**Three-place vacuum filtration manifold for laboratories**

**Who and why**
- Quality control and residue laboratories filter the same kind of sample all day. One pump should serve three samples, each on its own membrane.
- An idle station must not spoil the vacuum at the others.

**What it must do**
- Each funnel holds 500 ml with at least 15 mm of freeboard, covered against dust.
- Takes 47 mm membranes, and 50 mm ones too. Open filter area at least 11 cm².
- Each station shuts off separately, with no more than 10 N from a finger.
- Membranes change by hand and forceps, without other tools. No hand force in doing so exceeds 55 N.
- At least 25 mm between neighbouring covers, for fingers.

**Duty and environment**
- Full vacuum, 1 bar difference. Back-rinsed at up to 0.3 bar above atmosphere.
- Water and ethanol. Autoclaved at 121 or 134 °C, or dry heat at 180 °C, without membranes.
- A 4 mm brush passes every filtrate passage below the filter.
- Stands on a 10° slope with full funnels.

**Limits**
- 600 mm wide, 250 mm deep, 300 mm high, ready for use.
- 6 kg empty, since one person carries it to the autoclave.

**Interfaces**
- Vacuum hose of 8 mm bore.
- G3/8 female thread at both ends, so that the hose can leave on either side.

**Business**
- 800 a year.
- A premium product: long life and easy cleaning come before lowest cost, but cost still counts.
- The maker is a stainless-ware workshop. Tooling must pay back on a few thousand pieces a year, and hand polishing hours are scarce.

# The design

**What the vacuum and the hands ask for**

A 40 mm open circle gives 12.6 cm² of filter. At 1 bar the atmosphere presses on it with 0.1 MPa × 1,257 mm² = 126 N, downward, which helps the seal. Back-rinsing works against it. A blocked 47 mm disc at 0.3 bar pushes up with 0.03 × 1,735 = 52 N, so the funnel must be held down by clearly more than that. The same holding device must open with less than 55 N of hand force.

**Three stations on one tube**

I put the stations in a row on a common header. Lids 120 across at a pitch of 155 leave 35 mm between them.

The header is 316L tube, 22 × 1.5. A 30 mm square bar bored to 19 would be easier to weld to, but it adds about 1.6 kg and takes the unit past 6 kg. Valve bodies and filter bases are welded on in a column, because threaded joints would add crevices in the filtrate path.

Each end of the tube carries a welded boss. Outside it is an M24 × 1.5 stud for the foot; inside it is the G3/8 port. Two flats on the stud key the foot upright.

The feet are 5 mm plates on edge, 230 long: 100 to the front and 130 to the rear. Take the centre of mass at 180 mm, the height of the liquid's own centre, and 6 mm to the rear because of the clamps. The flat edge reaches 95 mm forward and 125 mm back from the middle, so the unit tips at atan(101/180), about 29°, to the front and at atan(119/180), about 33°, to the rear.

A 130 mm foot would also stand on the slope, with about 17°, but a rearward push of about 11 N at the rim would tip the empty unit. With the long feet it takes 4.9 × 9.81 × 119/239, about 24 N, and about 20 N to the front. Both ends of a foot are only 12 mm high. The rear one starts 35 mm behind the middle, to leave room for the left clamp's grip and the fingers round it.

**500 ml under a height limit**

A straight funnel of 40 mm bore would need 398 mm of height for 500 ml. The bowl therefore spreads from a 53 mm neck to 110 mm. With the flange below it, it holds about 550 ml at 20 mm under the rim, so 500 ml stands about 25 mm below the rim. The top of the lid post comes to 263 mm.

Bowl and lid are spun from 1 mm 316L. Spinning needs only a former, which suits 2,400 pieces a year. It asks for open shapes without undercuts.

**Sealing a membrane without a gasket on the sample side**

An elastomer ring on top of the membrane would seal, but residue would collect against it. I put a 2 mm silicone gasket underneath, below a steel support ring. The funnel's lapped face pinches the membrane on a lapped land 40 to 44 across.

The two flanges stay 0.7 mm apart, so the whole clamping force goes through membrane and gasket. Vacuum squeezes the gasket by perhaps another 0.25 mm, and the flanges still do not touch.

A curb 53 across centres the funnel with 0.2 mm of play. The membrane lies 1.15 mm above the curb, so a 50 mm disc also lies flat. A 47 mm disc overhangs the land by 1.5 mm for forceps, and two 16 mm notches in the curb let fingers reach the ring and gasket.

A bought sintered disc, 40 × 2, carries the membrane. On its 38 mm ledge it sees about 1.24 × 0.1 × (19/2)² = 11 MPa, which is low for sintered steel.

**A clamp for one hand**

A threaded ring would need two hands and could twist the membrane. I use a sprung clamp with two forked jaws that slides on from the side, while the other hand steadies the funnel.

The spring is 4 mm wire in about 9.5 turns of 16 mm mean diameter. Its rate is E·I/L = 193,000 × 12.6/487, about 5.0 N·m per radian. A preload of 43° gives 3.7 N·m, or 91 N at the flange's centre line, 41 mm from the pin. Over the land's 264 mm² that is 0.35 MPa. After 15° of squeeze the torque is 5.0 N·m, which is 43 N on the grip, 118 mm from the pin. The lower fork has then dropped by nearly 11 mm.

A bead across each fork presses on the flange's centre line, so the clamp does not tilt the funnel. Two studs stop the fork at the right depth.

The jaws are 3 mm 6061 sheet, about a third of the weight of steel at the same thickness. They are laser blanked, pressed soft, aged and anodised. The two shapes need simple press tools and an opening along one pull.

**Shutting off one station**

A bought ball valve brings threaded joints and pockets behind the ball. A ground taper plug can be pulled out, wiped and greased. Its bore is 5 mm and its taper 1 in 6.

A spring behind the body pulls the plug home: 4.8 N/mm × 5.5 mm = 26 N. With greased friction of 0.1 the torque is about 0.1 × 26 × 5.3/0.083 = 170 N·mm, or 6 N near the end of a 33 mm lever. The same friction holds any setting. A keyed washer with two lugs stops the quarter turn. Lever upright is open.

The plug's taper is hard chromed, because 316L galls on 316L. The seat is lapped after welding, which would otherwise leave it distorted.

**Turned pieces and bought parts**

Bases, flanges, valve bodies and plugs, bosses and end fittings are turned from bar, so they need no dies. Weld ends are thinned to between 1 and 2 mm so that the welds fuse through. Feet and stop washers are laser cut.

O-rings, retaining clips, M6 washers and cap nuts, sintered discs and membranes are bought. The end O-ring, 14 × 2, sits in the thread's undercut and is squeezed by a fifth, while the hexagon head seats on steel.

**Order of assembly**

1. Weld bosses to the header, bases to valve bodies, and these columns to the header in a jig. Lap the seats and polish.
2. Fit feet, long ends to the rear, and nuts, level the bases on a flat table, and tighten. This comes before the end fittings, whose heads would block the feet.
3. Screw in blind plug and barb with their O-rings.
4. Press in the levers, grease the plugs and insert them from the front. Add stop washer, spring, washer and nut behind.
5. Weld funnels, lids and supports; assemble the clamps; load the stations and test under vacuum.

**Check against the brief**

- Volume and freeboard: met, 500 ml with about 25 mm.
- Dust: not met yet. The lid covers the bowl, but the 6 mm vent through its post opens straight up and needs a cap or a side outlet.
- Membranes and area: met, 47 and 50 mm, 12.6 cm².
- Gap between lids: met, 35 mm, and 32 mm with both lids pushed together.
- Shut-off force: estimated at 6 N, up to 7.5 N to start; to be tested. So is the leakage of a shut tap under an open funnel, which the other stations would feel.
- Membrane change: no tool but forceps. The clamp takes 43 N at full squeeze, 118 mm from the pin; the 55 N limit is met only where the hand presses at least 92 mm from the pin, so both handles need a stop or mark that keeps it there.
- Vacuum and back-rinse: 91 N holds against 52 N. Tightness is to be tested.
- Heat and fluids: materials chosen for 180 °C; repeated steam and dry heat on seals, aged jaws and anodising is to be tested.
- Brush: met. The smallest bore is 5 mm, and play in the stop costs about 0.25 mm of alignment.
- Slope: met for tipping, about 29°; whether the bare steel feet slide is to be tested.
- Size: met, about 517 × 237 × 263 mm including clamp handles.
- Mass: about 4.9 kg estimated; to be weighed.
- Hose and ports: met. The barb's 9.5 mm ridges hold 8 mm hose only.
- Cost: not costed. The payback of the press tools and the hours of hand polishing must be worked out before release.

Weak spots that stay open:

- The level header keeps about 35 ml (90 mm² below the barb's bore, over its length) and must be tipped to empty; the buyer has yet to be asked whether that will do.
- The taps have no vent, so trapped vacuum must decay before a membrane is picked. The plug must get a vent to the filter side for its shut position.
- The taps need fresh grease after sterilising, which is also a question for the buyer.

Before release the feet must be tried against the pushes of daily handling, since about 24 N rearward or 20 N forward at the rim still tips the empty unit, and for the room they leave the fingers at the left clamp's grip.

design.py (build123d, millimetres) builds the pieces and their assembly, and ends with product, the parts list, where each made piece names the folder of its shop programs. Its other words: bodies: what moves as one, the first standing still; joins: how the copies of a body hold; joints: a tree, each at 0 in the pose drawn; stops: copies that meet at the end of a range; springs: their two ends; order: each copy with the way it comes from, and how far; show: about six seconds of the product at work; prop: only held or worked on; carries: the load of its use; yearly: how many are made in a year; spec: the ratings, loads, sizes and flows of such a product.

FILE: design.py
from math import cos, radians, sin, tan

from build123d import *


# Header and feet
PITCH = 155
STATIONS = (-PITCH, 0, PITCH)
AXIS_Z = 32
TUBE_D, TUBE_L = 22, 378
TUBE_WALL, DRAIN_D = 1.5, 12
FOOT_FRONT, FOOT_REAR, FOOT_T, FOOT_R = -100, 130, 5, 5
WEB_FRONT, WEB_REAR, FOOT_LOW = -65, 35, 12  # beyond its web a foot stays low, for the left clamp's grip and the fingers round it
BOSS_AF, BOSS_HEX, BOSS_NECK, BOSS_STUD = 32, 9, 6, 17.5
STUD_D, STUD_P = 24, 1.5  # M24 x 1.5
STUD_AF, FOOT_PLAY = 21, 0.3  # two flats key the header in its feet
PORT_D, PORT_P, PORT_CORE, PORT_DEPTH = 16.662, 1.337, 15.25, 15  # G3/8 (ISO 228)
NUT_L, COLLAR_D, COLLAR_L = 11, 29, 4.5
SEAL_BORE, SEAL_CORD, SEAL_Z = 14, 2, -2  # O-ring in the thread's undercut, squeezed a fifth
UNDERCUT_D, UNDERCUT_L, GLAND_D, GLAND_L, GLAND_MOUTH, GLAND_LEAD = 14.3, 3.15, 17.5, 3.2, 18.4, 0.8
HEAD_AF, HEAD_L = 27, 6.5
SHANK_L = 12
BARB_L, BARB_CREST, BARB_ROOT, BARB_STEP, BARB_RIDGES = 28.5, 9.5, 8.3, 8, 3  # for vacuum hose of 8 bore (5/16 inch); wider hose does not grip
BARB_BORE = 5.5
EDGE = 0.5
FOOT_X = TUBE_L / 2 + BOSS_NECK + BOSS_HEX
END_X = FOOT_X + BOSS_STUD

# Tap, measured from its axis
VALVE_Z = 65
BODY_D, BODY_TOP, BODY_LOW, BLEND_R, WAIST_R = 19, 25, -9, 10, 3
WAIST_D, WAIST_Z, SADDLE_D, SADDLE_Z, BODY_END = 13, -19, 16, -21.5, -26
THROAT_D, THROAT_Z, DRAIN_Z = 16, 20, -22  # both ends are bored thin, so that their welds fuse through
WAY_D, SEAT_D, TAPER = 5, 10.5, 1 / 6
BACK_Y, STOP_Z, BACK_END = 6.5, 8.5, -19  # flat and stop shoulder behind the body
HUB_D, HUB_FRONT, HUB_BACK = 13, -27, -10.5
CONE_END, STEM_D, STEM_AF, STEM_END, TAIL_D, TAIL_P, TAIL_L = 5.5, 9, 6.5, 19, 6, 1, 8
RELIEF_D, RELIEF_L, RELIEF_Z = 4.6, 1.5, STEM_END + 1.2  # the land before it centres the washer
WASHER_D, WASHER_BORE, WASHER_T = 12, 6.4, 1.6  # ISO 7089 M6
CAP_AF, CAP_HEX, CAP_D, CAP_H, CAP_DEPTH = 10, 4.8, 9.5, 12, 7.2  # DIN 1587 M6, tight on the stem's shoulder
LEVER_D, LEVER_REACH, LEVER_Y = 5, 33, -23
LEVER_IN, LEVER_HOLE, LEVER_SINK = 7, 4.97, 6.4  # the knurled end of the cold-drawn lever
CAM_D, CAM_T, CAM_PLAY, LUG_FROM, LUG_TO = 15.5, 3, 0.3, 3, 6.5  # stop washer
COIL_WIRE, COIL_D, COIL_TURNS, COIL_FREE = 1.2, 12, 3, 15  # plug spring
COIL_L = STEM_END - BACK_Y - CAM_T
TURN = 90

# Filter base and funnel flange, measured from the face of the base's flange
BASE_Z = 122
FLANGE_D, BASE_T, CONE_D, CONE_Z, CONE_R = 61, 11.5, 51, -29, 6
BASE_END = VALVE_Z + BODY_TOP - BASE_Z
CURB_D, CURB_H, CURB_PLAY = 53, 4.5, 0.2  # centres the funnel; membranes of 47 and 50 lie flat, clear above it
POCKET_D, POCKET_Z = 47.4, 0.4  # filter 47 seat
NOTCH_W, NOTCH_Z = 16, 0.6  # opens the curb front and rear for forceps and fingers
OPEN_D, SUMP_Z = 40, -3
THROAT_L = 15  # the drain widens over this length to the thin wall of the weld
DISC_D, SUPPORT_T, MEMBRANE_T = 47, 3.5, 0.15
GASKET_BORE, GASKET_T, GASKET_SQUEEZE = 41, 2, 0.25  # 30 Shore A: the clamp squeezes it an eighth, full vacuum a quarter
FRIT_T, FRIT_PLAY, LEDGE_D = 2, 0.1, 38
LAND_D, LAND_H = 44, 1.2  # the lapped ring on which the membrane is pinched; its rim overhangs for the forceps
SUPPORT_Z = POCKET_Z + GASKET_T - GASKET_SQUEEZE
MEMBRANE_Z = SUPPORT_Z + SUPPORT_T
LAND_Z = MEMBRANE_Z + MEMBRANE_T
FLANGE_GAP, FLANGE_TOP, NECK_D, NECK_TOP = 0.7, 11.5, 53, 16
FLANGE_LEAD = 1  # this chamfer leads the fork on and clears its bends
SHEET, FLARE_FROM, FLARE_TO = 1, 7, 12.5
MOUTH_D = NECK_D - 2 * SHEET

# Bowl and lid
BOWL_D, BOWL_CURVE, SHOULDER_Z, SHOULDER_L, RIM_D, BOWL_H = 110, 81, 90, 3.5, 115, 101
LID_D, LID_H, LID_R, SHOULDER_R = 120, 9, 2, 3
POST_D, POST_H = 12, 23
VENT_D, POST_HOLE, POST_SPIGOT, POST_SPIGOT_L = 6, 9, 8.7, 2
BOWL_Z = BASE_Z + NECK_TOP
LID_Z = BOWL_Z + BOWL_H

# Clamp: x runs toward the fork's tips from the funnel's axis, z from a jaw's inner face
CLAMP_TURNS = (50, 56, 62)
JAW_T, JAW_R, KINK_R, CORNER_R, SWEEP_R = 3, 3, 12, 2, 40
FORK_W, FORK_SHIFT, CHEEK = 54, -4, 35
BEAD_H, BEAD_SLOPE, BEAD_R = 0.5, 8, 20  # a bead across each fork presses on the flange's centre line; the upper tips rise on as ramps
FORK_LEAD = 8
PIN_X, PIN_Z, EAR_R = -41, -(FLANGE_TOP + BASE_T) / 2 - BEAD_H, 7.5
PIN_D, PIN_HOLE, PIN_TIP = 5, 5.2, 1.5
CLIP_D, CLIP_BORE, CLIP_GAP, CLIP_T, CLIP_PLAY = 7, 3.2, 2.7, 0.6, 0.05  # DIN 6799
UPPER_W, UPPER_FLARE, UPPER_TIP, UPPER_REAR, UPPER_CHEEK, UPPER_CHEEK_END = 61, 12, 18, -65, -11, -6
LOWER_W, LOWER_FLARE, LOWER_TIP, LOWER_REAR, LOWER_CHEEK = 54, 16, 17, -68, -9
THUMB_X, THUMB_SLOPE, THUMB_R, THUMB_NECK, THUMB_L, THUMB_ROOT_W, THUMB_W = -68, 38, 25, -82, 103, 44, 26
THUMB_ROOT_DEPTH, THUMB_ROOT_R, THUMB_DEPTH = 8, 18, 4  # the cheeks run on as rims along the thumb plate
GRIP_X, GRIP_SLOPE, GRIP_R, GRIP_NECK, GRIP_NECK_R = -71, 57, 25, -96, 50
GRIP_L, GRIP_W, GRIP_DEPTH, GRIP_END_R = 118, 17, 14, 11
GRIP_ROOT_X, GRIP_ROOT_DEPTH, GRIP_RAMP = -53, 8, (30, 65)  # the walls stay low round the bend, where they stretch
GUIDE_D, GUIDE_L, GUIDE_R, GUIDE_Z = 7, 4.5, 1.5, -6
RIVET_D, RIVET_HEAD = 3.1, 4.5  # the inner head seats the fork on the flange
RIVET_H = CHEEK - JAW_T - FLANGE_D / 2
WIRE, WIND_R, WIND_P, WINDS, LEG_SPLAY, PRELOAD = 4, 8, 4.4, 9, 7, 43  # torsion spring
TOE, TOE_L = 25, 1  # each leg curls up at its end, and bears with its flank
LEG_L = (-PIN_Z - WIND_R - WIRE / 2) / sin(radians(LEG_SPLAY))
WRAP = 360 * WINDS + 180 - 2 * LEG_SPLAY
ARBOR_D, ARBOR_L = 11, 47
SQUEEZE, CLAMP_OFF = 15, 60
FORM_FRONT, FORM_DEPTH, THUMB_RUN = 30, 110, 120  # how far the pressed channels run on before they are trimmed
LOWER = Pos(0, 0, 2 * PIN_Z) * Rot(180, 0, 0)
HINGE = Pos(PIN_X, 0, PIN_Z)
GUIDES = [Rot(0, 0, side * (90 + UPPER_FLARE)) * Pos(CHEEK, 0, GUIDE_Z) * Rot(0, 90, 0) for side in (-1, 1)]
GROOVE_Z = UPPER_W / 2 + 0.4
PIN_L = 2 * (GROOVE_Z + CLIP_T + CLIP_PLAY + PIN_TIP)

UP = (Align.CENTER, Align.CENTER, Align.MIN)
DOWN = (Align.CENTER, Align.CENTER, Align.MAX)


def outline(corners, mirrored=False):
    """A sketch from (x, y) or rounded (x, y, radius) corners; mirrored: they are its half on one side of x."""
    corners = corners + [(x, -y, *radius) for x, y, *radius in corners[::-1]] * mirrored
    with BuildSketch() as shape:
        add(Face(Wire.make_polygon([corner[:2] for corner in corners])))
        for x, y, radius in [corner for corner in corners if len(corner) == 3]:
            fillet(shape.vertices().sort_by_distance((x, y, 0))[0], radius)
    return shape.sketch


def turned(corners):
    """A body of revolution about z from (diameter, z) or rounded (diameter, z, radius) corners."""
    with BuildPart() as body:
        with BuildSketch(Plane.XZ):
            add(outline([(d / 2, *rest) for d, *rest in corners]))
        revolve(axis=Axis.Z)
    return body.part


def hexagon_outline(af, z0, z1):
    """The turned outline of a hexagon: both faces chamfered at 30 degrees."""
    face, corners = af - 1, af * 1.2
    drop = (corners - face) / 2 * tan(radians(30))
    return [(face, z0), (corners, z0 + drop), (corners, z1 - drop), (face, z1)]


def hexagon(af, z0, z1):
    with BuildPart() as body:
        with BuildSketch(Plane.XY.offset(z0)):
            RegularPolygon(af / 2, 6, major_radius=False)
        extrude(amount=z1 - z0)
        add(turned([(0, z0), *hexagon_outline(af, z0, z1), (0, z1)]), mode=Mode.INTERSECT)
    return body.part


def drilled(d, top, bottom):
    """A drilled hole along z, with its point below the full diameter."""
    return turned([(0, top), (d, top), (d, bottom), (0, bottom - d / 2 / tan(radians(59)))])


def make_header():
    with BuildPart() as tube:
        with BuildSketch(Plane.YZ):
            Circle(TUBE_D / 2)
            Circle(TUBE_D / 2 - TUBE_WALL, mode=Mode.SUBTRACT)
        extrude(amount=TUBE_L / 2, both=True)
        with Locations(*[(x, 0, 0) for x in STATIONS]):
            Cylinder(DRAIN_D / 2, TUBE_D, align=UP, mode=Mode.SUBTRACT)
    return tube.part


BOSS_END = -BOSS_HEX - BOSS_NECK
BOSS_INNER = [(TUBE_D, BOSS_END), (TUBE_D, -BOSS_HEX)]
BOSS_OUTER = [(STUD_D - 2, BOSS_STUD), (STUD_D, BOSS_STUD - 1), (STUD_D, 0)]
BOSS_TAPER = [(TUBE_D - 2 * TUBE_WALL, BOSS_END), (PORT_CORE, -BOSS_HEX / 2)]  # meets the tube's bore without a step
GLAND = [(GLAND_MOUTH, BOSS_STUD), (GLAND_D, BOSS_STUD - GLAND_LEAD), (GLAND_D, BOSS_STUD - GLAND_L), (PORT_CORE, BOSS_STUD - GLAND_L - (GLAND_D - PORT_CORE) / 2)]


def make_end_boss():
    with BuildPart() as boss:
        add(turned([(0, BOSS_END), *BOSS_INNER, *BOSS_OUTER[::-1], (0, BOSS_STUD)]))
        add(hexagon(BOSS_AF, -BOSS_HEX, 0))
        add(turned([(0, BOSS_END), *BOSS_TAPER, *GLAND[::-1], (0, BOSS_STUD)]), mode=Mode.SUBTRACT)
        with Locations((0, 0, BOSS_STUD)):
            Hole(PORT_D / 2, PORT_DEPTH)
        with GridLocations(0, STUD_AF + STUD_D, 1, 2):
            Box(STUD_D, STUD_D, BOSS_STUD, align=UP, mode=Mode.SUBTRACT)
    return boss.part


def make_foot():
    """Drawn with its standing edge toward +x and its rear toward +y."""
    low = AXIS_Z - FOOT_LOW
    corners = [(AXIS_Z, FOOT_FRONT), (AXIS_Z, FOOT_REAR), (low, FOOT_REAR), (low, WEB_REAR), (-AXIS_Z, WEB_REAR), (-AXIS_Z, WEB_FRONT), (low, WEB_FRONT), (low, FOOT_FRONT)]
    with BuildPart() as foot:
        with BuildSketch():
            add(outline([(*corner, FOOT_R) for corner in corners]))
        extrude(amount=FOOT_T)
        with BuildSketch():
            Circle((STUD_D + FOOT_PLAY) / 2)
            Rectangle(2 * STUD_D, STUD_AF + FOOT_PLAY, mode=Mode.INTERSECT)
        extrude(amount=FOOT_T, mode=Mode.SUBTRACT)
    return foot.part


def make_foot_nut():
    with BuildPart() as nut:
        Cylinder(COLLAR_D / 2, COLLAR_L, align=UP)
        add(hexagon(BOSS_AF, COLLAR_L, NUT_L))
        Hole(STUD_D / 2)
        chamfer(nut.edges().filter_by(GeomType.CIRCLE).filter_by(lambda e: abs(e.radius - STUD_D / 2) < 0.01), EDGE)
    return nut.part


def make_end_seal():
    with BuildPart() as seal:
        Torus((SEAL_BORE + SEAL_CORD) / 2, SEAL_CORD / 2)
    return seal.part


SHANK = [(PORT_D - 2, -SHANK_L), (PORT_D, 1 - SHANK_L), (PORT_D, 0)]
UNDERCUT = [(PORT_D, -UNDERCUT_L), (UNDERCUT_D, -UNDERCUT_L), (UNDERCUT_D, 0)]
BARB_TIP = HEAD_L + BARB_L
BARB = [p for k in range(BARB_RIDGES) for z in [BARB_TIP - k * BARB_STEP] for p in ((BARB_ROOT, z), (BARB_CREST, z - BARB_STEP + 1.5), (BARB_CREST, z - BARB_STEP + 1))]
BARB += [(BARB_ROOT, BARB_TIP - BARB_RIDGES * BARB_STEP), (BARB_ROOT, HEAD_L)]


def make_blind_plug():
    with BuildPart() as plug:
        add(hexagon(HEAD_AF, 0, HEAD_L))
        add(turned([(0, -SHANK_L), *SHANK[:-1], *UNDERCUT, (0, 0)]))
    return plug.part


def make_hose_barb():
    with BuildPart() as barb:
        add(make_blind_plug())
        add(turned([(0, BARB_TIP), *BARB, (0, HEAD_L)]))
        Hole(BARB_BORE / 2)
    return barb.part


def seat(y):
    """Diameter of the tap's taper, which narrows toward the rear."""
    return SEAT_D - TAPER * y


BODY = [(BODY_D, BODY_TOP), (BODY_D, BODY_LOW, BLEND_R), (WAIST_D, WAIST_Z, WAIST_R), (SADDLE_D, SADDLE_Z, WAIST_R), (SADDLE_D, BODY_END)]


def make_valve_body():
    r = BODY_D / 2
    with BuildPart() as body:
        add(turned([(0, BODY_TOP), *BODY, (0, BODY_END)]))
        Hole(WAY_D / 2)
        add(drilled(THROAT_D, BODY_TOP, THROAT_Z), mode=Mode.SUBTRACT)
        add(drilled(DRAIN_D, -BODY_END, -DRAIN_Z), rotation=(180, 0, 0), mode=Mode.SUBTRACT)
        add(turned([(0, -r - 1), (seat(-r - 1), -r - 1), (seat(r), r), (0, r)]), rotation=(-90, 0, 0), mode=Mode.SUBTRACT)
        with Locations((0, BACK_Y, STOP_Z)):
            Box(BODY_D, r, STOP_Z - BACK_END, align=(Align.CENTER, Align.MIN, Align.MAX), mode=Mode.SUBTRACT)
        with Locations((0, 0, AXIS_Z - VALVE_Z)):
            Cylinder(TUBE_D / 2, 2 * BODY_D, rotation=(0, 90, 0), mode=Mode.SUBTRACT)
    return body.part


TAIL_END = STEM_END + TAIL_L
PLUG = [(RELIEF_D, TAIL_END), (TAIL_D, TAIL_END - (TAIL_D - RELIEF_D) / 2), (TAIL_D, STEM_END), (STEM_D, STEM_END), (STEM_D, CONE_END), (seat(CONE_END), CONE_END), (seat(HUB_BACK), HUB_BACK), (HUB_D, HUB_BACK)]
LEVER_ROOT = HUB_D / 2 - LEVER_IN


def make_valve_plug():
    """The taper is hard chromed, and runs in silicone grease in its lapped seat"""
    with BuildPart() as plug:
        add(turned([(0, TAIL_END), *PLUG, (HUB_D, HUB_FRONT), (0, HUB_FRONT)]))
        chamfer(plug.edges().sort_by(Axis.Z)[0], EDGE)
        add(turned([(RELIEF_D, RELIEF_Z), (STEM_D, RELIEF_Z), (STEM_D, RELIEF_Z + RELIEF_L), (RELIEF_D, RELIEF_Z + RELIEF_L)]), mode=Mode.SUBTRACT)
        Cylinder(WAY_D / 2, HUB_D, rotation=(0, 90, 0), mode=Mode.SUBTRACT)
        with Locations(*[(side * (STEM_AF + STEM_D) / 2, 0, CONE_END) for side in (-1, 1)]):
            Box(STEM_D, STEM_D, STEM_END - CONE_END, align=UP, mode=Mode.SUBTRACT)
        with Locations((0, 0, LEVER_Y)):
            add(drilled(LEVER_HOLE, HUB_D, LEVER_ROOT - 1), rotation=(0, 90, 0), mode=Mode.SUBTRACT)
            add(turned([(0, HUB_D / 2), (LEVER_SINK, HUB_D / 2), (0, (HUB_D - LEVER_SINK) / 2)]), rotation=(0, 90, 0), mode=Mode.SUBTRACT)
    return plug.part


LEVER_L = LEVER_REACH - LEVER_ROOT


def make_valve_lever():
    with BuildPart() as lever:
        Cylinder(LEVER_D / 2, LEVER_L, align=UP)
        chamfer(lever.edges().filter_by(GeomType.CIRCLE), EDGE)
    return lever.part


def make_stop_washer():
    with BuildPart() as washer:
        with BuildSketch():
            Circle(CAM_D / 2)
            Polygon((-LUG_TO, -STOP_Z), (-LUG_FROM, -STOP_Z), (STOP_Z, LUG_FROM), (STOP_Z, LUG_TO), (0, LUG_TO), (-LUG_TO, 0), align=None)
        extrude(amount=CAM_T)
        with BuildSketch():
            Circle((STEM_D + CAM_PLAY) / 2)
            Rectangle(STEM_AF + CAM_PLAY, CAM_D, mode=Mode.INTERSECT)
        extrude(amount=CAM_T, mode=Mode.SUBTRACT)
    return washer.part


def make_plug_spring():
    with BuildPart() as spring:
        Cylinder(COIL_D / 2, COIL_L, align=UP)
        Hole(COIL_D / 2 - COIL_WIRE)
    return spring.part


BASE_BELOW = [(BODY_D, BASE_END), (BODY_D, CONE_Z, CONE_R), (CONE_D, -BASE_T), (FLANGE_D - 2 * EDGE, -BASE_T), (FLANGE_D, EDGE - BASE_T)]
BASE_ABOVE = [(CURB_D - 2 * EDGE, CURB_H), (CURB_D, CURB_H - EDGE), (CURB_D, 0), (FLANGE_D - 2 * EDGE, 0), (FLANGE_D, -EDGE)]
BASE_INSIDE = [(POCKET_D + 2 * EDGE, CURB_H), (POCKET_D, CURB_H - EDGE), (POCKET_D, POCKET_Z), (OPEN_D, POCKET_Z), (DRAIN_D, SUMP_Z)]
BASE_TAPER = [(THROAT_D, BASE_END), (DRAIN_D, BASE_END + THROAT_L)]


def make_filter_base():
    with BuildPart() as base:
        add(turned([*BASE_BELOW, *BASE_ABOVE[::-1], *BASE_INSIDE, *BASE_TAPER[::-1]]))
        with Locations((0, 0, NOTCH_Z)):
            Box(NOTCH_W, FLANGE_D, CURB_H, align=UP, mode=Mode.SUBTRACT)
    return base.part


def make_gasket():
    with BuildPart() as gasket:
        Cylinder(DISC_D / 2, GASKET_T, align=UP)
        Hole(GASKET_BORE / 2)
    return gasket.part


RING_OUTSIDE = [(LAND_D, SUPPORT_T), (LAND_D, SUPPORT_T - LAND_H), (DISC_D, SUPPORT_T - LAND_H), (DISC_D, 0)]
RING_INSIDE = [(OPEN_D + FRIT_PLAY, SUPPORT_T), (OPEN_D + FRIT_PLAY, SUPPORT_T - FRIT_T), (LEDGE_D, SUPPORT_T - FRIT_T), (LEDGE_D, 0)]


def make_support_ring():
    return turned([*RING_OUTSIDE, *RING_INSIDE[::-1]])


def make_frit():
    with BuildPart() as frit:
        Cylinder(OPEN_D / 2, FRIT_T, align=DOWN)
    return frit.part


def make_membrane():
    with BuildPart() as membrane:
        Cylinder(DISC_D / 2, MEMBRANE_T, align=UP)
    return membrane.part


REGISTER_D = CURB_D + CURB_PLAY
FLANGE_SEAT = [(REGISTER_D + 2 * EDGE, FLANGE_GAP), (REGISTER_D, FLANGE_GAP + EDGE), (REGISTER_D, LAND_Z), (OPEN_D, LAND_Z)]
FLANGE_BELOW = [(FLANGE_D - 2 * EDGE, FLANGE_GAP), (FLANGE_D, FLANGE_GAP + EDGE)]
FLANGE_ABOVE = [(NECK_D, NECK_TOP), (NECK_D, FLANGE_TOP), (FLANGE_D - 2 * FLANGE_LEAD, FLANGE_TOP), (FLANGE_D, FLANGE_TOP - FLANGE_LEAD)]
FLANGE_FLARE = [(MOUTH_D, NECK_TOP), (MOUTH_D, FLARE_TO), (OPEN_D, FLARE_FROM)]


def make_funnel_flange():
    return turned([*FLANGE_BELOW, *FLANGE_ABOVE[::-1], *FLANGE_FLARE, *FLANGE_SEAT[::-1]])


def bowl_line(inset):
    """The bowl's wall from neck to rim: outside at inset 0, inside at SHEET."""
    neck, r, rim = NECK_D / 2 - inset, BOWL_D / 2 - inset, RIM_D / 2 - inset
    lift = inset * tan(radians(18))
    with BuildLine() as wall:
        TangentArc((r, BOWL_CURVE), (neck, 0), tangent=(0, -1))
        FilletPolyline((r, BOWL_CURVE), (r, SHOULDER_Z + lift), (rim, SHOULDER_Z + SHOULDER_L + lift), (rim, BOWL_H), radius=SHOULDER_R)
    return wall.wire()


def make_funnel_bowl():
    outside, inside = bowl_line(0), bowl_line(SHEET)
    with BuildPart() as bowl:
        with BuildSketch(Plane.XZ):
            with BuildLine():
                add([outside, inside])
                Line((MOUTH_D / 2, 0), (NECK_D / 2, 0))
                Line((RIM_D / 2 - SHEET, BOWL_H), (RIM_D / 2, BOWL_H))
            make_face()
        revolve(axis=Axis.Z)
    return bowl.part


def make_lid():
    """Open side up, as it is spun."""
    with BuildPart() as lid:
        with Locations((0, 0, -SHEET)):
            Cylinder(LID_D / 2, LID_H, align=UP)
        fillet(lid.edges().sort_by(Axis.Z)[0], LID_R + SHEET)
        offset(amount=-SHEET, openings=lid.faces().sort_by(Axis.Z)[-1])
        Hole(POST_HOLE / 2)
    return lid.part


def make_lid_post():
    with BuildPart() as post:
        Cylinder(POST_D / 2, POST_H, align=UP)
        chamfer(post.edges().sort_by(Axis.Z)[-1], 2 * EDGE)
        Cylinder(POST_SPIGOT / 2, POST_SPIGOT_L, align=DOWN)
        Hole(VENT_D / 2)
    return post.part


def on_thumb(along, depth=0):
    """A point of the thumb plate's side view, from its bend and its outer face."""
    return tuple(Vector(THUMB_X, JAW_T) + Vector(-along, -depth).rotate(Axis.Z, THUMB_SLOPE))[:2]


def on_grip(along, depth=0):
    """The same for the grip."""
    return tuple(Vector(GRIP_X, JAW_T) + Vector(-along, -depth).rotate(Axis.Z, -GRIP_SLOPE))[:2]


def fork(width, flare):
    """Half plan of a fork: cheeks that flare past the flange from the parallel ears."""
    lean = radians(flare)
    kink = (width / 2 * cos(lean) - CHEEK) / sin(lean)
    return [(FORM_FRONT, width / 2 + (FORM_FRONT - kink) * tan(lean)), (kink, width / 2, KINK_R)]


BEAD_DIP = BEAD_H + BEAD_R * (1 / cos(radians(BEAD_SLOPE)) - 1)
BEAD_L = BEAD_DIP / tan(radians(BEAD_SLOPE))
BEAD = [(0, JAW_T - BEAD_DIP, BEAD_R), (-BEAD_L, JAW_T, BEAD_R)]
THUMB_OUT, GRIP_OUT = on_thumb(THUMB_RUN), on_grip(GRIP_L, 2 * GRIP_DEPTH)
UPPER_FORM = (
    [(FORM_FRONT, JAW_T + (FORM_FRONT - BEAD_L) * tan(radians(BEAD_SLOPE))), *BEAD, (THUMB_X, JAW_T, THUMB_R), THUMB_OUT],
    [*fork(UPPER_W, UPPER_FLARE), (UPPER_REAR, UPPER_W / 2, THUMB_R), (THUMB_NECK, THUMB_ROOT_W / 2, SWEEP_R), (THUMB_OUT[0], THUMB_W / 2)],
)
LOWER_FORM = (
    [(FORM_FRONT, JAW_T), (BEAD_L, JAW_T, BEAD_R), *BEAD, (GRIP_X, JAW_T, GRIP_R), (*on_grip(GRIP_L), GRIP_END_R), GRIP_OUT],
    [*fork(LOWER_W, LOWER_FLARE), (LOWER_REAR, LOWER_W / 2, GRIP_R), (GRIP_NECK, GRIP_W / 2, GRIP_NECK_R), (GRIP_OUT[0], GRIP_W / 2)],
)
EAR = [(PIN_X + EAR_R, PIN_Z - EAR_R, 6), (PIN_X - PIN_D, PIN_Z - EAR_R, EAR_R)]


def jaw_form(back, half_plan, inset):
    """A jaw's pressed channel as a solid: its outside at inset 0, its inside at JAW_T."""
    side = outline([*back, (back[-1][0], -FORM_DEPTH), (FORM_FRONT, -FORM_DEPTH)])
    with BuildPart() as form:
        for plane, view, mode in ((Plane.XZ, side, Mode.ADD), (Plane.XY, outline(half_plan, True), Mode.INTERSECT)):
            with BuildSketch(plane):
                add(view)
                if inset:
                    offset(amount=-inset, kind=Kind.INTERSECTION)
            extrude(amount=2 * FORM_DEPTH, both=True, mode=mode)
        shoulders = [e for e in form.edges() if e.bounding_box().size.X > 0.1 and e.center().Z > inset + 1 - FORM_DEPTH]
        fillet(shoulders, JAW_R + JAW_T - inset)
    return form.part


def jaw(form, side, tip):
    """A forked jaw: the channel, trimmed to its side view and slotted for the funnel."""
    with BuildPart() as piece:
        add(jaw_form(*form, 0))
        add(jaw_form(*form, JAW_T), mode=Mode.SUBTRACT)
        with BuildSketch(Plane.XZ):
            add(outline(side))
            with Locations((PIN_X, PIN_Z)):
                Circle(PIN_HOLE / 2, mode=Mode.SUBTRACT)
        extrude(amount=FORM_DEPTH, both=True, mode=Mode.INTERSECT)
        with BuildSketch() as plan:
            add(outline([(tip, FLANGE_D), (THUMB_OUT[0], FLANGE_D)], True))
            with Locations((FORK_SHIFT + FORK_W / 2, 0)):
                SlotCenterToCenter(FORK_W, FORK_W, mode=Mode.SUBTRACT)
            add(outline([(BEAD_L / 2, FORK_W / 2), (FORM_FRONT, FORK_W / 2 + FORM_FRONT * tan(radians(FORK_LEAD)))], True), mode=Mode.SUBTRACT)
            fillet(plan.vertices().group_by(Axis.X)[-1], CORNER_R)
        extrude(amount=2 * FORM_DEPTH, both=True, mode=Mode.INTERSECT)
    return piece.part


def make_upper_jaw():
    clear = 2 * JAW_T
    cheek = [(UPPER_TIP, UPPER_CHEEK_END, CORNER_R), (FORK_SHIFT, UPPER_CHEEK, THUMB_R), (PIN_X + EAR_R, UPPER_CHEEK, CORNER_R), *EAR]
    rim = [(*on_thumb(0, THUMB_ROOT_DEPTH), THUMB_ROOT_R), (*on_thumb(THUMB_L, THUMB_DEPTH), CORNER_R), on_thumb(THUMB_L, -clear)]
    with BuildPart() as piece:
        add(jaw(UPPER_FORM, [(UPPER_TIP, clear), *cheek, *rim, (THUMB_X, clear)], UPPER_TIP))
        with Locations(*GUIDES):
            Hole(RIVET_D / 2, JAW_T + 1)
    return piece.part


def make_lower_jaw():
    clear = 2 * JAW_T
    cheek = [(LOWER_TIP, LOWER_CHEEK, CORNER_R), (PIN_X + EAR_R, LOWER_CHEEK, CORNER_R), *EAR, (GRIP_ROOT_X, JAW_T - GRIP_ROOT_DEPTH, clear)]
    bend = on_grip(-GRIP_ROOT_DEPTH * tan(radians(GRIP_SLOPE / 2)), GRIP_ROOT_DEPTH)
    root = [(*bend, GRIP_R + GRIP_ROOT_DEPTH), *[(*on_grip(*place), SWEEP_R) for place in zip(GRIP_RAMP, (GRIP_ROOT_DEPTH, GRIP_DEPTH))]]
    end = [(*on_grip(GRIP_L - clear, GRIP_DEPTH), GRIP_W / 2), on_grip(GRIP_L + clear, JAW_T), on_grip(GRIP_L + clear, -clear)]
    return jaw(LOWER_FORM, [(LOWER_TIP, clear), *cheek, *root, *end], LOWER_TIP)


def make_guide_stud():
    with BuildPart() as stud:
        Cylinder(GUIDE_D / 2, GUIDE_L, align=UP)
        fillet(stud.edges().sort_by(Axis.Z)[-1], GUIDE_R)
        Cylinder(RIVET_D / 2, JAW_T, align=DOWN)
        with Locations((0, 0, -JAW_T)):
            Cylinder(RIVET_HEAD / 2, RIVET_H, align=DOWN)
    return stud.part


def make_hinge_pin():
    with BuildPart() as pin:
        Cylinder(PIN_D / 2, PIN_L)
        chamfer(pin.edges().filter_by(GeomType.CIRCLE), EDGE)
        with BuildSketch(Plane.XZ):
            with Locations(*[(CLIP_BORE / 2, side * (GROOVE_Z + (CLIP_T + CLIP_PLAY) / 2)) for side in (-1, 1)]):
                Rectangle(PIN_D, CLIP_T + CLIP_PLAY, align=(Align.MIN, Align.CENTER))
        revolve(axis=Axis.Z, mode=Mode.SUBTRACT)
    return pin.part


def make_arbor():
    with BuildPart() as arbor:
        Cylinder(ARBOR_D / 2, ARBOR_L)
        Hole(PIN_HOLE / 2)
    return arbor.part


WIND_L = WIND_P * WRAP / 360
LEG_ENDS = [Rot(0, 0, side * (90 - LEG_SPLAY)) * Pos(0, side * LEG_L, side * WIND_L / 2) for side in (-1, 1)]
LEG_TIPS = [end * Rot(0, 0, side * TOE) * Pos(WIND_R, side * TOE_L, 0) for side, end in zip((-1, 1), LEG_ENDS)]


def make_clamp_spring():
    """Both legs point to -x; squeezing them together winds the coils tighter."""
    with BuildPart() as spring:
        with BuildLine() as path:
            coils = Helix(WIND_P, WIND_L, WIND_R, mode=Mode.PRIVATE).moved(Rot(0, 0, LEG_SPLAY - 90) * Pos(0, 0, -WIND_L / 2))
            add(coils)
            for side, root, end, tip in zip((-1, 1), (coils @ 0, coils @ 1), LEG_ENDS, LEG_TIPS):
                curl = ThreePointArc(*[(end * Rot(0, 0, side * turn) * Pos(WIND_R, 0, 0)).position for turn in (0, TOE / 2, TOE)])
                Line(root, curl @ 0)
                Line(curl @ 1, tip.position)
        with BuildSketch(Plane(LEG_TIPS[0] * Rot(-90, 0, 0))):
            Circle(WIRE / 2)
        sweep(path=path.wire(), transition=Transition.TRANSFORMED)
    return spring.part


def make_clip():
    with BuildPart() as clip:
        with BuildSketch():
            Circle(CLIP_D / 2)
            Circle(CLIP_BORE / 2, mode=Mode.SUBTRACT)
            Rectangle(CLIP_D, CLIP_GAP, align=(Align.MIN, Align.CENTER), mode=Mode.SUBTRACT)
        extrude(amount=CLIP_T)
    return clip.part


def make_plug_washer():
    with BuildPart() as washer:
        Cylinder(WASHER_D / 2, WASHER_T, align=UP)
        Hole(WASHER_BORE / 2)
    return washer.part


def make_plug_nut():
    with BuildPart() as nut:
        add(hexagon(CAP_AF, 0, CAP_HEX))
        Cylinder(CAP_D / 2, CAP_H - CAP_D / 2, align=UP)
        with Locations((0, 0, CAP_H - CAP_D / 2)):
            Sphere(CAP_D / 2)
        Cylinder(TAIL_D / 2, CAP_DEPTH, align=UP, mode=Mode.SUBTRACT)
    return nut.part


ENDS = [Pos(0, 0, AXIS_Z) * Rot(0, side * 90, 0) for side in (-1, 1)]
TAPS = [Pos(x, 0, VALVE_Z) * Rot(-90, 0, 0) for x in STATIONS]
BASES = [Pos(x, 0, BASE_Z) for x in STATIONS]
CLAMPS = [Pos(x, 0, BASE_Z + FLANGE_TOP + BEAD_H) * Rot(0, 0, -turn) for x, turn in zip(STATIONS, CLAMP_TURNS)]
PINS = [clamp * HINGE * Rot(90, 0, 0) for clamp in CLAMPS]

if __name__ == "__main__":
    boss, foot, foot_nut, seal = make_end_boss(), make_foot(), make_foot_nut(), make_end_seal()
    body, plug, lever, stop = make_valve_body(), make_valve_plug(), make_valve_lever(), make_stop_washer()
    coil, washer, nut = make_plug_spring(), make_plug_washer(), make_plug_nut()
    base, gasket, ring, frit, membrane = make_filter_base(), make_gasket(), make_support_ring(), make_frit(), make_membrane()
    flange, bowl, lid, post = make_funnel_flange(), make_funnel_bowl(), make_lid(), make_lid_post()
    upper, lower, stud = make_upper_jaw(), make_lower_jaw(), make_guide_stud()
    pin, clip, arbor, spring = make_hinge_pin(), make_clip(), make_arbor(), make_clamp_spring()
    assembly = Compound(children=[
        Pos(0, 0, AXIS_Z) * make_header(),  # Header-1
        *[end * Pos(0, 0, FOOT_X) * boss for end in ENDS],  # End boss
        *[Pos(x, 0, AXIS_Z) * Rot(0, 90, 0) * foot for x in (-FOOT_X - FOOT_T, FOOT_X)],  # Foot
        *[end * Pos(0, 0, FOOT_X + FOOT_T) * foot_nut for end in ENDS],  # Foot nut
        *[end * Pos(0, 0, END_X + SEAL_Z) * seal for end in ENDS],  # End seal
        ENDS[0] * Pos(0, 0, END_X) * make_blind_plug(),  # Blind plug-1
        ENDS[1] * Pos(0, 0, END_X) * make_hose_barb(),  # Hose barb-1
        *[Pos(x, 0, VALVE_Z) * body for x in STATIONS],  # Valve body
        *[tap * plug for tap in TAPS],  # Valve plug
        *[tap * Pos(LEVER_ROOT, 0, LEVER_Y) * Rot(0, 90, 0) * lever for tap in TAPS],  # Valve lever
        *[tap * Pos(0, 0, BACK_Y) * stop for tap in TAPS],  # Stop washer
        *[tap * Pos(0, 0, BACK_Y + CAM_T) * coil for tap in TAPS],  # Plug spring
        *[tap * Pos(0, 0, STEM_END) * washer for tap in TAPS],  # Plug washer
        *[tap * Pos(0, 0, STEM_END + WASHER_T) * nut for tap in TAPS],  # Plug nut
        *[place * base for place in BASES],  # Filter base
        *[place * Pos(0, 0, POCKET_Z) * gasket for place in BASES],  # Gasket
        *[place * Pos(0, 0, SUPPORT_Z) * ring for place in BASES],  # Support ring
        *[place * Pos(0, 0, MEMBRANE_Z) * frit for place in BASES],  # Frit
        *[place * Pos(0, 0, MEMBRANE_Z) * membrane for place in BASES],  # Membrane
        *[place * flange for place in BASES],  # Funnel flange
        *[Pos(x, 0, BOWL_Z) * bowl for x in STATIONS],  # Funnel bowl
        *[Pos(x, 0, LID_Z) * Rot(180, 0, 0) * lid for x in STATIONS],  # Lid
        *[Pos(x, 0, LID_Z + SHEET) * post for x in STATIONS],  # Lid post
        *[clamp * upper for clamp in CLAMPS],  # Upper jaw
        *[clamp * guide * stud for clamp in CLAMPS for guide in GUIDES],  # Guide stud
        *[clamp * LOWER * lower for clamp in CLAMPS],  # Lower jaw
        *[place * pin for place in PINS],  # Hinge pin
        *[place * Rot(flip, 0, 0) * Pos(0, 0, GROOVE_Z) * clip for place in PINS for flip in (0, 180)],  # Clip
        *[place * arbor for place in PINS],  # Spring arbor
        *[place * spring for place in PINS],  # Clamp spring
    ])

STEEL, WET, SPRING, ALLOY = "stainless steel 304", "stainless steel 316L", "stainless spring steel 301", "aluminium 6061-T4"  # the jaws are aged to T6 after pressing
BRIGHT, RED = "polished stainless steel", "#c0100e anodised aluminium"
PORT = {"d": PORT_D, "pitch": PORT_P}
STUD = {"d": STUD_D, "pitch": STUD_P}
SHANK_THREAD = {"male": True, **PORT, "from": [0, 0, -SHANK_L], "to": [0, 0, -UNDERCUT_L]}
NUMBERS = (1, 2, 3)
LID_LIFT, FUNNEL_LIFT, SUPPORT_LIFT, PICK_L, PICK_SLOPE = 40, 50, 10, 90, 30


def made(name, material, finish=BRIGHT, **more):
    return {name: {"folder": name.lower().replace(" ", "_"), "material": material, "finish": finish, **more}}


def bought(name, standard, material="stainless steel 316"):
    return {name: {"bought": standard, "material": material, "finish": "stainless steel"}}


def at(place, x=0, y=0, z=0):
    return list((place * Pos(x, y, z)).position)


def way(place, x, y, z):
    return list(Vector(at(place, x, y, z)) - place.position)


def each(name, numbers=NUMBERS):
    return [f"{name}-{n}" for n in numbers]


def put(copies, direction, travel):
    return {"put": [copies] if isinstance(copies, str) else copies, "from": direction, "travel": travel}


ABOVE, BELOW, FRONT, BEHIND = [0, 0, 1], [0, 0, -1], [0, -1, 0], [0, 1, 0]
bodies, joins, joints, stops, springs = {"frame": ["Header-1"]}, [], [], [], []
order, fitting, loading = [{"put": ["Header-1"]}], [], []

for n, side, closure in ((1, -1, "Blind plug-1"), (2, 1, "Hose barb-1")):
    joins.append([f"End boss-{n}", "Header-1", "weld"])  # orbital TIG, a square butt fused through and purged; a jig sets the flats upright
    order.append(put(f"End boss-{n}", [side, 0, 0], 10))
    fitting.append({"group": f"closure {n}", "steps": [{"put": [closure]}, put(f"End seal-{n}", [-side, 0, 0], 15)]})
    fitting += [put(copy, [side, 0, 0], 25) for copy in (f"Foot-{n}", f"Foot nut-{n}", f"@closure {n}")]

for n, x, clamp, pin in zip(NUMBERS, STATIONS, CLAMPS, PINS):
    pair = (2 * n - 1, 2 * n)
    off, across = way(clamp, -1, 0, 0), way(clamp, 0, 1, 0)
    bodies |= {
        f"tap {n}": [f"{name}-{n}" for name in ("Valve plug", "Valve lever", "Stop washer", "Plug spring", "Plug washer", "Plug nut")],
        f"upper jaw {n}": [f"Upper jaw-{n}", f"Hinge pin-{n}", f"Spring arbor-{n}", f"Clamp spring-{n}", *each("Guide stud", pair), *each("Clip", pair)],
        f"lower jaw {n}": [f"Lower jaw-{n}"],
        f"funnel {n}": [f"Funnel flange-{n}", f"Funnel bowl-{n}"],
        f"lid {n}": [f"Lid-{n}", f"Lid post-{n}"],
        f"membrane {n}": [f"Membrane-{n}"],
        f"support {n}": [f"Support ring-{n}", f"Frit-{n}"],
    }
    joins += [
        [f"Valve body-{n}", "Header-1", "weld"],  # TIG in a jig, fused through all round the saddle
        [f"Filter base-{n}", f"Valve body-{n}", "weld"],  # orbital TIG, a square butt fused through, polished flush
        [f"Funnel bowl-{n}", f"Funnel flange-{n}", "weld"],  # TIG, polished flush
        [f"Lid post-{n}", f"Lid-{n}", "weld"],  # TIG, from below
        [f"Valve lever-{n}", f"Valve plug-{n}", "press"],  # knurled
        [f"Gasket-{n}", f"Filter base-{n}", "rests"],  # it lifts out for washing but has no joint
        [f"Frit-{n}", f"Support ring-{n}", "weld"],  # flush with the land, and laser welded to the ledge in spots from below
        *[[copy, f"Upper jaw-{n}", "stake"] for copy in each("Guide stud", pair)],
    ]
    unclamped = {f"squeeze {n}": SQUEEZE, f"unclamp {n}": CLAMP_OFF}
    opened = {**unclamped, f"funnel {n}": FUNNEL_LIFT}
    joints += [
        {"name": f"tap {n}", "type": "hinge", "on": "frame", "moves": f"tap {n}", "at": [x, 0, VALVE_Z], "axis": FRONT, "range": [0, TURN], "holds_by": [f"Valve plug-{n}", f"Valve body-{n}"]},
        # The clamp is a free piece that goes on from any side and stays by the friction of its beads
        {"name": f"unclamp {n}", "type": "slide", "on": "frame", "moves": f"upper jaw {n}", "at": at(clamp), "axis": off, "range": [0, CLAMP_OFF], "comes_out": True, "after": {f"squeeze {n}": SQUEEZE}},
        # Off the flanges the forks close 6 degrees past 0, until their cheeks meet
        {"name": f"squeeze {n}", "type": "hinge", "on": f"upper jaw {n}", "moves": f"lower jaw {n}", "at": at(pin), "axis": across, "range": [0, SQUEEZE]},
        {"name": f"funnel {n}", "type": "slide", "on": "frame", "moves": f"funnel {n}", "at": [x, 0, BASE_Z], "axis": ABOVE, "range": [0, FUNNEL_LIFT], "comes_out": True, "holds_by": "hand", "after": unclamped},
        {"name": f"lid {n}", "type": "slide", "on": f"funnel {n}", "moves": f"lid {n}", "at": [x, 0, LID_Z], "axis": ABOVE, "range": [0, LID_LIFT], "loose": True},
        # The membrane only lies on its support; forceps peel it up and away to the front
        {"name": f"membrane {n}", "type": "slide", "on": "frame", "moves": f"membrane {n}", "at": [x, 0, BASE_Z], "axis": way(Rot(-PICK_SLOPE, 0, 0), *FRONT), "range": [0, PICK_L], "loose": True, "after": opened},
        {"name": f"support {n}", "type": "slide", "on": "frame", "moves": f"support {n}", "at": [x, 0, BASE_Z], "axis": ABOVE, "range": [0, SUPPORT_LIFT], "comes_out": True, "holds_by": "hand", "after": {**opened, f"membrane {n}": PICK_L}},
    ]
    stops += [
        *[{"joint": f"tap {n}", "at": angle, "between": [f"Stop washer-{n}", f"Valve body-{n}"]} for angle in (0, TURN)],
        {"joint": f"unclamp {n}", "at": 0, "between": [f"Guide stud-{2 * n}", f"Funnel flange-{n}"]},
        {"joint": f"squeeze {n}", "at": 0, "between": [f"Lower jaw-{n}", f"Filter base-{n}"]},
        {"joint": f"squeeze {n}", "at": SQUEEZE, "between": [f"Lower jaw-{n}", f"Upper jaw-{n}"]},
    ]
    springs.append({"copy": f"Clamp spring-{n}", "from": [f"lower jaw {n}", at(pin * LEG_TIPS[0])], "to": [f"upper jaw {n}", at(pin * LEG_TIPS[1])]})
    order += [
        {"group": f"holder {n}", "steps": [{"put": [f"Valve body-{n}"]}, put(f"Filter base-{n}", ABOVE, 10)]},
        put(f"@holder {n}", ABOVE, 15),
    ]
    fitting += [
        {"group": f"plug {n}", "steps": [{"put": [f"Valve plug-{n}"]}, put(f"Valve lever-{n}", [1, 0, 0], 12)]},
        put(f"@plug {n}", FRONT, 40),
        *[put(f"{name}-{n}", BEHIND, 20) for name in ("Stop washer", "Plug spring", "Plug washer", "Plug nut")],
    ]
    loading += [
        {"group": f"support {n}", "steps": [{"put": [f"Support ring-{n}"]}, put(f"Frit-{n}", ABOVE, 10)]},
        *[put(copy, ABOVE, 10) for copy in (f"Gasket-{n}", f"@support {n}", f"Membrane-{n}")],
        {"group": f"funnel {n}", "steps": [{"put": [f"Funnel flange-{n}"]}, put(f"Funnel bowl-{n}", ABOVE, 10)]},
        put(f"@funnel {n}", ABOVE, 10),
        {"group": f"top {n}", "steps": [{"put": [f"Upper jaw-{n}"]}, *[put(copy, way(clamp * guide, 0, 0, 1), 12) for copy, guide in zip(each("Guide stud", pair), GUIDES)]]},
        {"group": f"coil {n}", "steps": [{"put": [f"Clamp spring-{n}"]}, put(f"Spring arbor-{n}", across, 55)]},
        {"group": f"clamp {n}", "steps": [
            {"put": [f"Lower jaw-{n}"]},
            put(f"@coil {n}", ABOVE, 25),
            put(f"@top {n}", ABOVE, 30),
            put(f"Hinge pin-{n}", across, 70),
            put(each("Clip", pair), off, 8),
        ]},
        put(f"@clamp {n}", off, CLAMP_OFF),  # it goes on squeezed open
        {"group": f"lid {n}", "steps": [{"put": [f"Lid-{n}"]}, put(f"Lid post-{n}", ABOVE, 10)]},
        put(f"@lid {n}", ABOVE, 15),
    ]

OUTLET = [END_X + BARB_TIP - 2, 0, AXIS_Z]
PRESS_X, PRESS_Z = on_grip(88)


def handling(joint, grip, place, hold, *by):
    return {"joint": joint, "grip": grip, "at": place, "hold": hold, "by": list(by), "source": "worked"}


LID_GRIP = handling("lid 2", "Lid post-2", [0, 0, LID_Z + POST_H / 2], "Header-1", "weight")
CLAMP_GRIP = handling("squeeze 2", "Lower jaw-2", at(CLAMPS[1] * LOWER, PRESS_X, 0, PRESS_Z), "Upper jaw-2", "Clamp spring-2")
FORK_GRIP = handling("unclamp 2", "Upper jaw-2", at(CLAMPS[1], UPPER_REAR, 0, JAW_T), "Funnel bowl-2", ["Upper jaw-2", "Funnel flange-2"])
FUNNEL_GRIP = handling("funnel 2", "Funnel flange-2", [FLANGE_D / 2, 0, BASE_Z + FLANGE_TOP - 3], "Header-1", "weight")
TAP_GRIP = handling("tap 2", "Valve lever-2", [LEVER_REACH - 4, LEVER_Y, VALVE_Z], "Header-1", ["Valve plug-2", "Valve body-2"], "Plug spring-2", "grease")

product = {
    "name": "Three-place stainless vacuum filtration manifold",
    "yearly": 800,
    "pieces": {
        **made("Header", WET),
        **made("End boss", WET, threads=[{"male": True, **STUD, "from": [0, 0, BOSS_STUD], "to": [0, 0, 2 * STUD_P]}, {"male": False, **PORT, "from": [0, 0, BOSS_STUD - GLAND_L], "to": [0, 0, BOSS_STUD - PORT_DEPTH]}]),
        **made("Foot", STEEL),
        **made("Foot nut", STEEL, threads=[{"male": False, **STUD, "from": [0, 0, 0], "to": [0, 0, NUT_L]}]),
        **made("Blind plug", WET, threads=[SHANK_THREAD]),
        **made("Hose barb", WET, threads=[SHANK_THREAD]),
        **made("Valve body", WET),
        **made("Valve plug", WET),
        **made("Valve lever", WET),
        **made("Stop washer", STEEL, "stainless steel"),
        **made("Plug spring", SPRING, "stainless steel"),
        **made("Filter base", WET),
        **made("Gasket", "silicone", "white silicone"),
        **made("Support ring", WET, "stainless steel"),
        **made("Funnel flange", WET),
        **made("Funnel bowl", WET),
        **made("Lid", WET),
        **made("Lid post", WET),
        **made("Upper jaw", ALLOY, RED),
        **made("Lower jaw", ALLOY, RED),
        **made("Guide stud", STEEL, set=True),
        **made("Hinge pin", STEEL),
        **made("Spring arbor", "stainless steel 303", "stainless steel"),
        **made("Clamp spring", SPRING, "stainless steel"),
        "End seal": {"bought": f"ORING {SEAL_BORE}x{SEAL_CORD}", "material": "rubber FKM", "finish": "black rubber"},
        **bought("Clip", "DIN6799 3.2", SPRING),
        **bought("Plug washer", "ISO7089 M6"),
        **bought("Plug nut", "DIN1587 M6"),
        "Frit": {"bought": "sintered filter disc 40 x 2, porous, 20 um", "material": WET, "finish": "stainless steel", "grams": 12},
        "Membrane": {"bought": "membrane filter disc 47 mm, porous, 0.45 um", "material": "cellulose ester", "finish": "white paper", "grams": 0.1, "prop": True},
    },
    "bodies": bodies,
    "joins": joins,
    "joints": joints,
    "stops": stops,
    "springs": springs,
    "order": order + fitting + loading,
    "carries": [{"on": [copy], "newtons": 5} for copy in each("Funnel bowl")],  # 500 ml of sample each
    "show": [
        {"move": {"squeeze 2": SQUEEZE}, "seconds": 0.4},
        {"move": {"unclamp 2": CLAMP_OFF}, "seconds": 0.6},
        {"move": {"funnel 2": FUNNEL_LIFT}, "seconds": 0.6},
        {"move": {"funnel 2": 0}, "seconds": 0.6},
        {"move": {"unclamp 2": 0}, "seconds": 0.6},
        {"move": {"squeeze 2": 0}, "seconds": 0.4},
        {"move": {f"lid {n}": LID_LIFT for n in NUMBERS}, "seconds": 0.6},
        {"move": {f"lid {n}": 0 for n in NUMBERS}, "seconds": 0.6},
        {"move": {f"tap {n}": TURN for n in NUMBERS}, "seconds": 1},
        {"move": {f"tap {n}": 0 for n in NUMBERS}, "seconds": 1},
    ],
    "spec": {
        "size": [517, None, 263],
        "mates": [["Filter base-1", "filter 47"], ["Membrane-1", "filter disc 47"], ["End boss-1", "G3/8"]],
        "wetted": [f"{name}-1" for name in ("Funnel bowl", "Funnel flange", "Lid", "Frit", "Support ring", "Gasket", "Filter base", "Valve body", "Valve plug", "Header", "End boss", "End seal", "Blind plug", "Hose barb")],
        "meets": ["water", "ethanol", "autoclave"],
        "range_c": [4, 180],  # sterilised without the membranes
        "bar": 1,  # here and below this is vacuum: the pressure acts from outside
        "flows": [{"of": "water", "bar": 1, "in": [x, 0, BASE_Z + SUMP_Z / 2], "out": OUTLET, "open": {f"tap {n}": TURN}, "shut": {f"tap {n}": 0}, "bore": 4.5} for n, x in zip(NUMBERS, STATIONS)],
        "loads": [{"on": "Frit-2", "newtons": 125, "way": BELOW}, {"in": "Header-1", "bar": 1}, {"joint": "squeeze 2", "newtons": 80}, {"joint": "tap 2", "newton_metres": 0.4}],
        "acts": [
            {"act": "hose on barb", "mate": "vacuum hose 8 mm", "grip": "Hose barb-1", "at": OUTLET, "hold": "Foot-2", "by": ["hose stretched over the ridges"], "curve": [[0, 0], [7, 25], [8, 20], [15, 40], [16, 35], [24, 55]], "source": "worked"},
            {"act": "lift lid", "from": 0, "to": LID_LIFT, **LID_GRIP, "curve": [[0, 1.2], [LID_LIFT, 1.2]]},
            {"act": "spring clamp open", "from": 0, "to": SQUEEZE, **CLAMP_GRIP, "curve": [[0, 32], [SQUEEZE, 44]]},
            {"act": "draw clamp off", "from": 0, "to": CLAMP_OFF, **FORK_GRIP, "curve": [[0, 0.5], [CLAMP_OFF, 0.2]]},
            {"act": "lift funnel", "from": 0, "to": FUNNEL_LIFT, **FUNNEL_GRIP, "curve": [[0, 4.5], [FUNNEL_LIFT, 4.5]]},
            # The membrane is picked with flat forceps where its rim overhangs the front notch.
            {"act": "thin pick", "joint": "membrane 2", "from": 0, "to": PICK_L, "grip": "Membrane-2", "at": [0, -DISC_D / 2, BASE_Z + LAND_Z], "hold": "Header-1", "by": ["suction"], "curve": [[0, 0.2], [3, 0.05], [PICK_L, 0.01]], "source": "worked"},
            {"act": "seat funnel", "from": FUNNEL_LIFT, "to": 0, **FUNNEL_GRIP, "curve": [[FUNNEL_LIFT, -4.5], [0, -4.5]]},
            {"act": "slide clamp on", "from": CLAMP_OFF, "to": 0, **FORK_GRIP, "curve": [[CLAMP_OFF, 0.2], [0, 0.5]]},
            {"act": "spring clamp release", "from": SQUEEZE, "to": 0, **CLAMP_GRIP, "curve": [[SQUEEZE, -44], [0, -32]]},
            {"act": "replace lid", "from": LID_LIFT, "to": 0, **LID_GRIP, "curve": [[LID_LIFT, -1.2], [0, -1.2]]},
            {"act": "open tap", "from": 0, "to": TURN, **TAP_GRIP, "curve": [[0, 7.5], [5, 6], [TURN, 6]]},
            {"act": "shut tap", "from": TURN, "to": 0, **TAP_GRIP, "curve": [[TURN, 7.5], [TURN - 5, 6], [0, 6]]},
        ],
    },
}
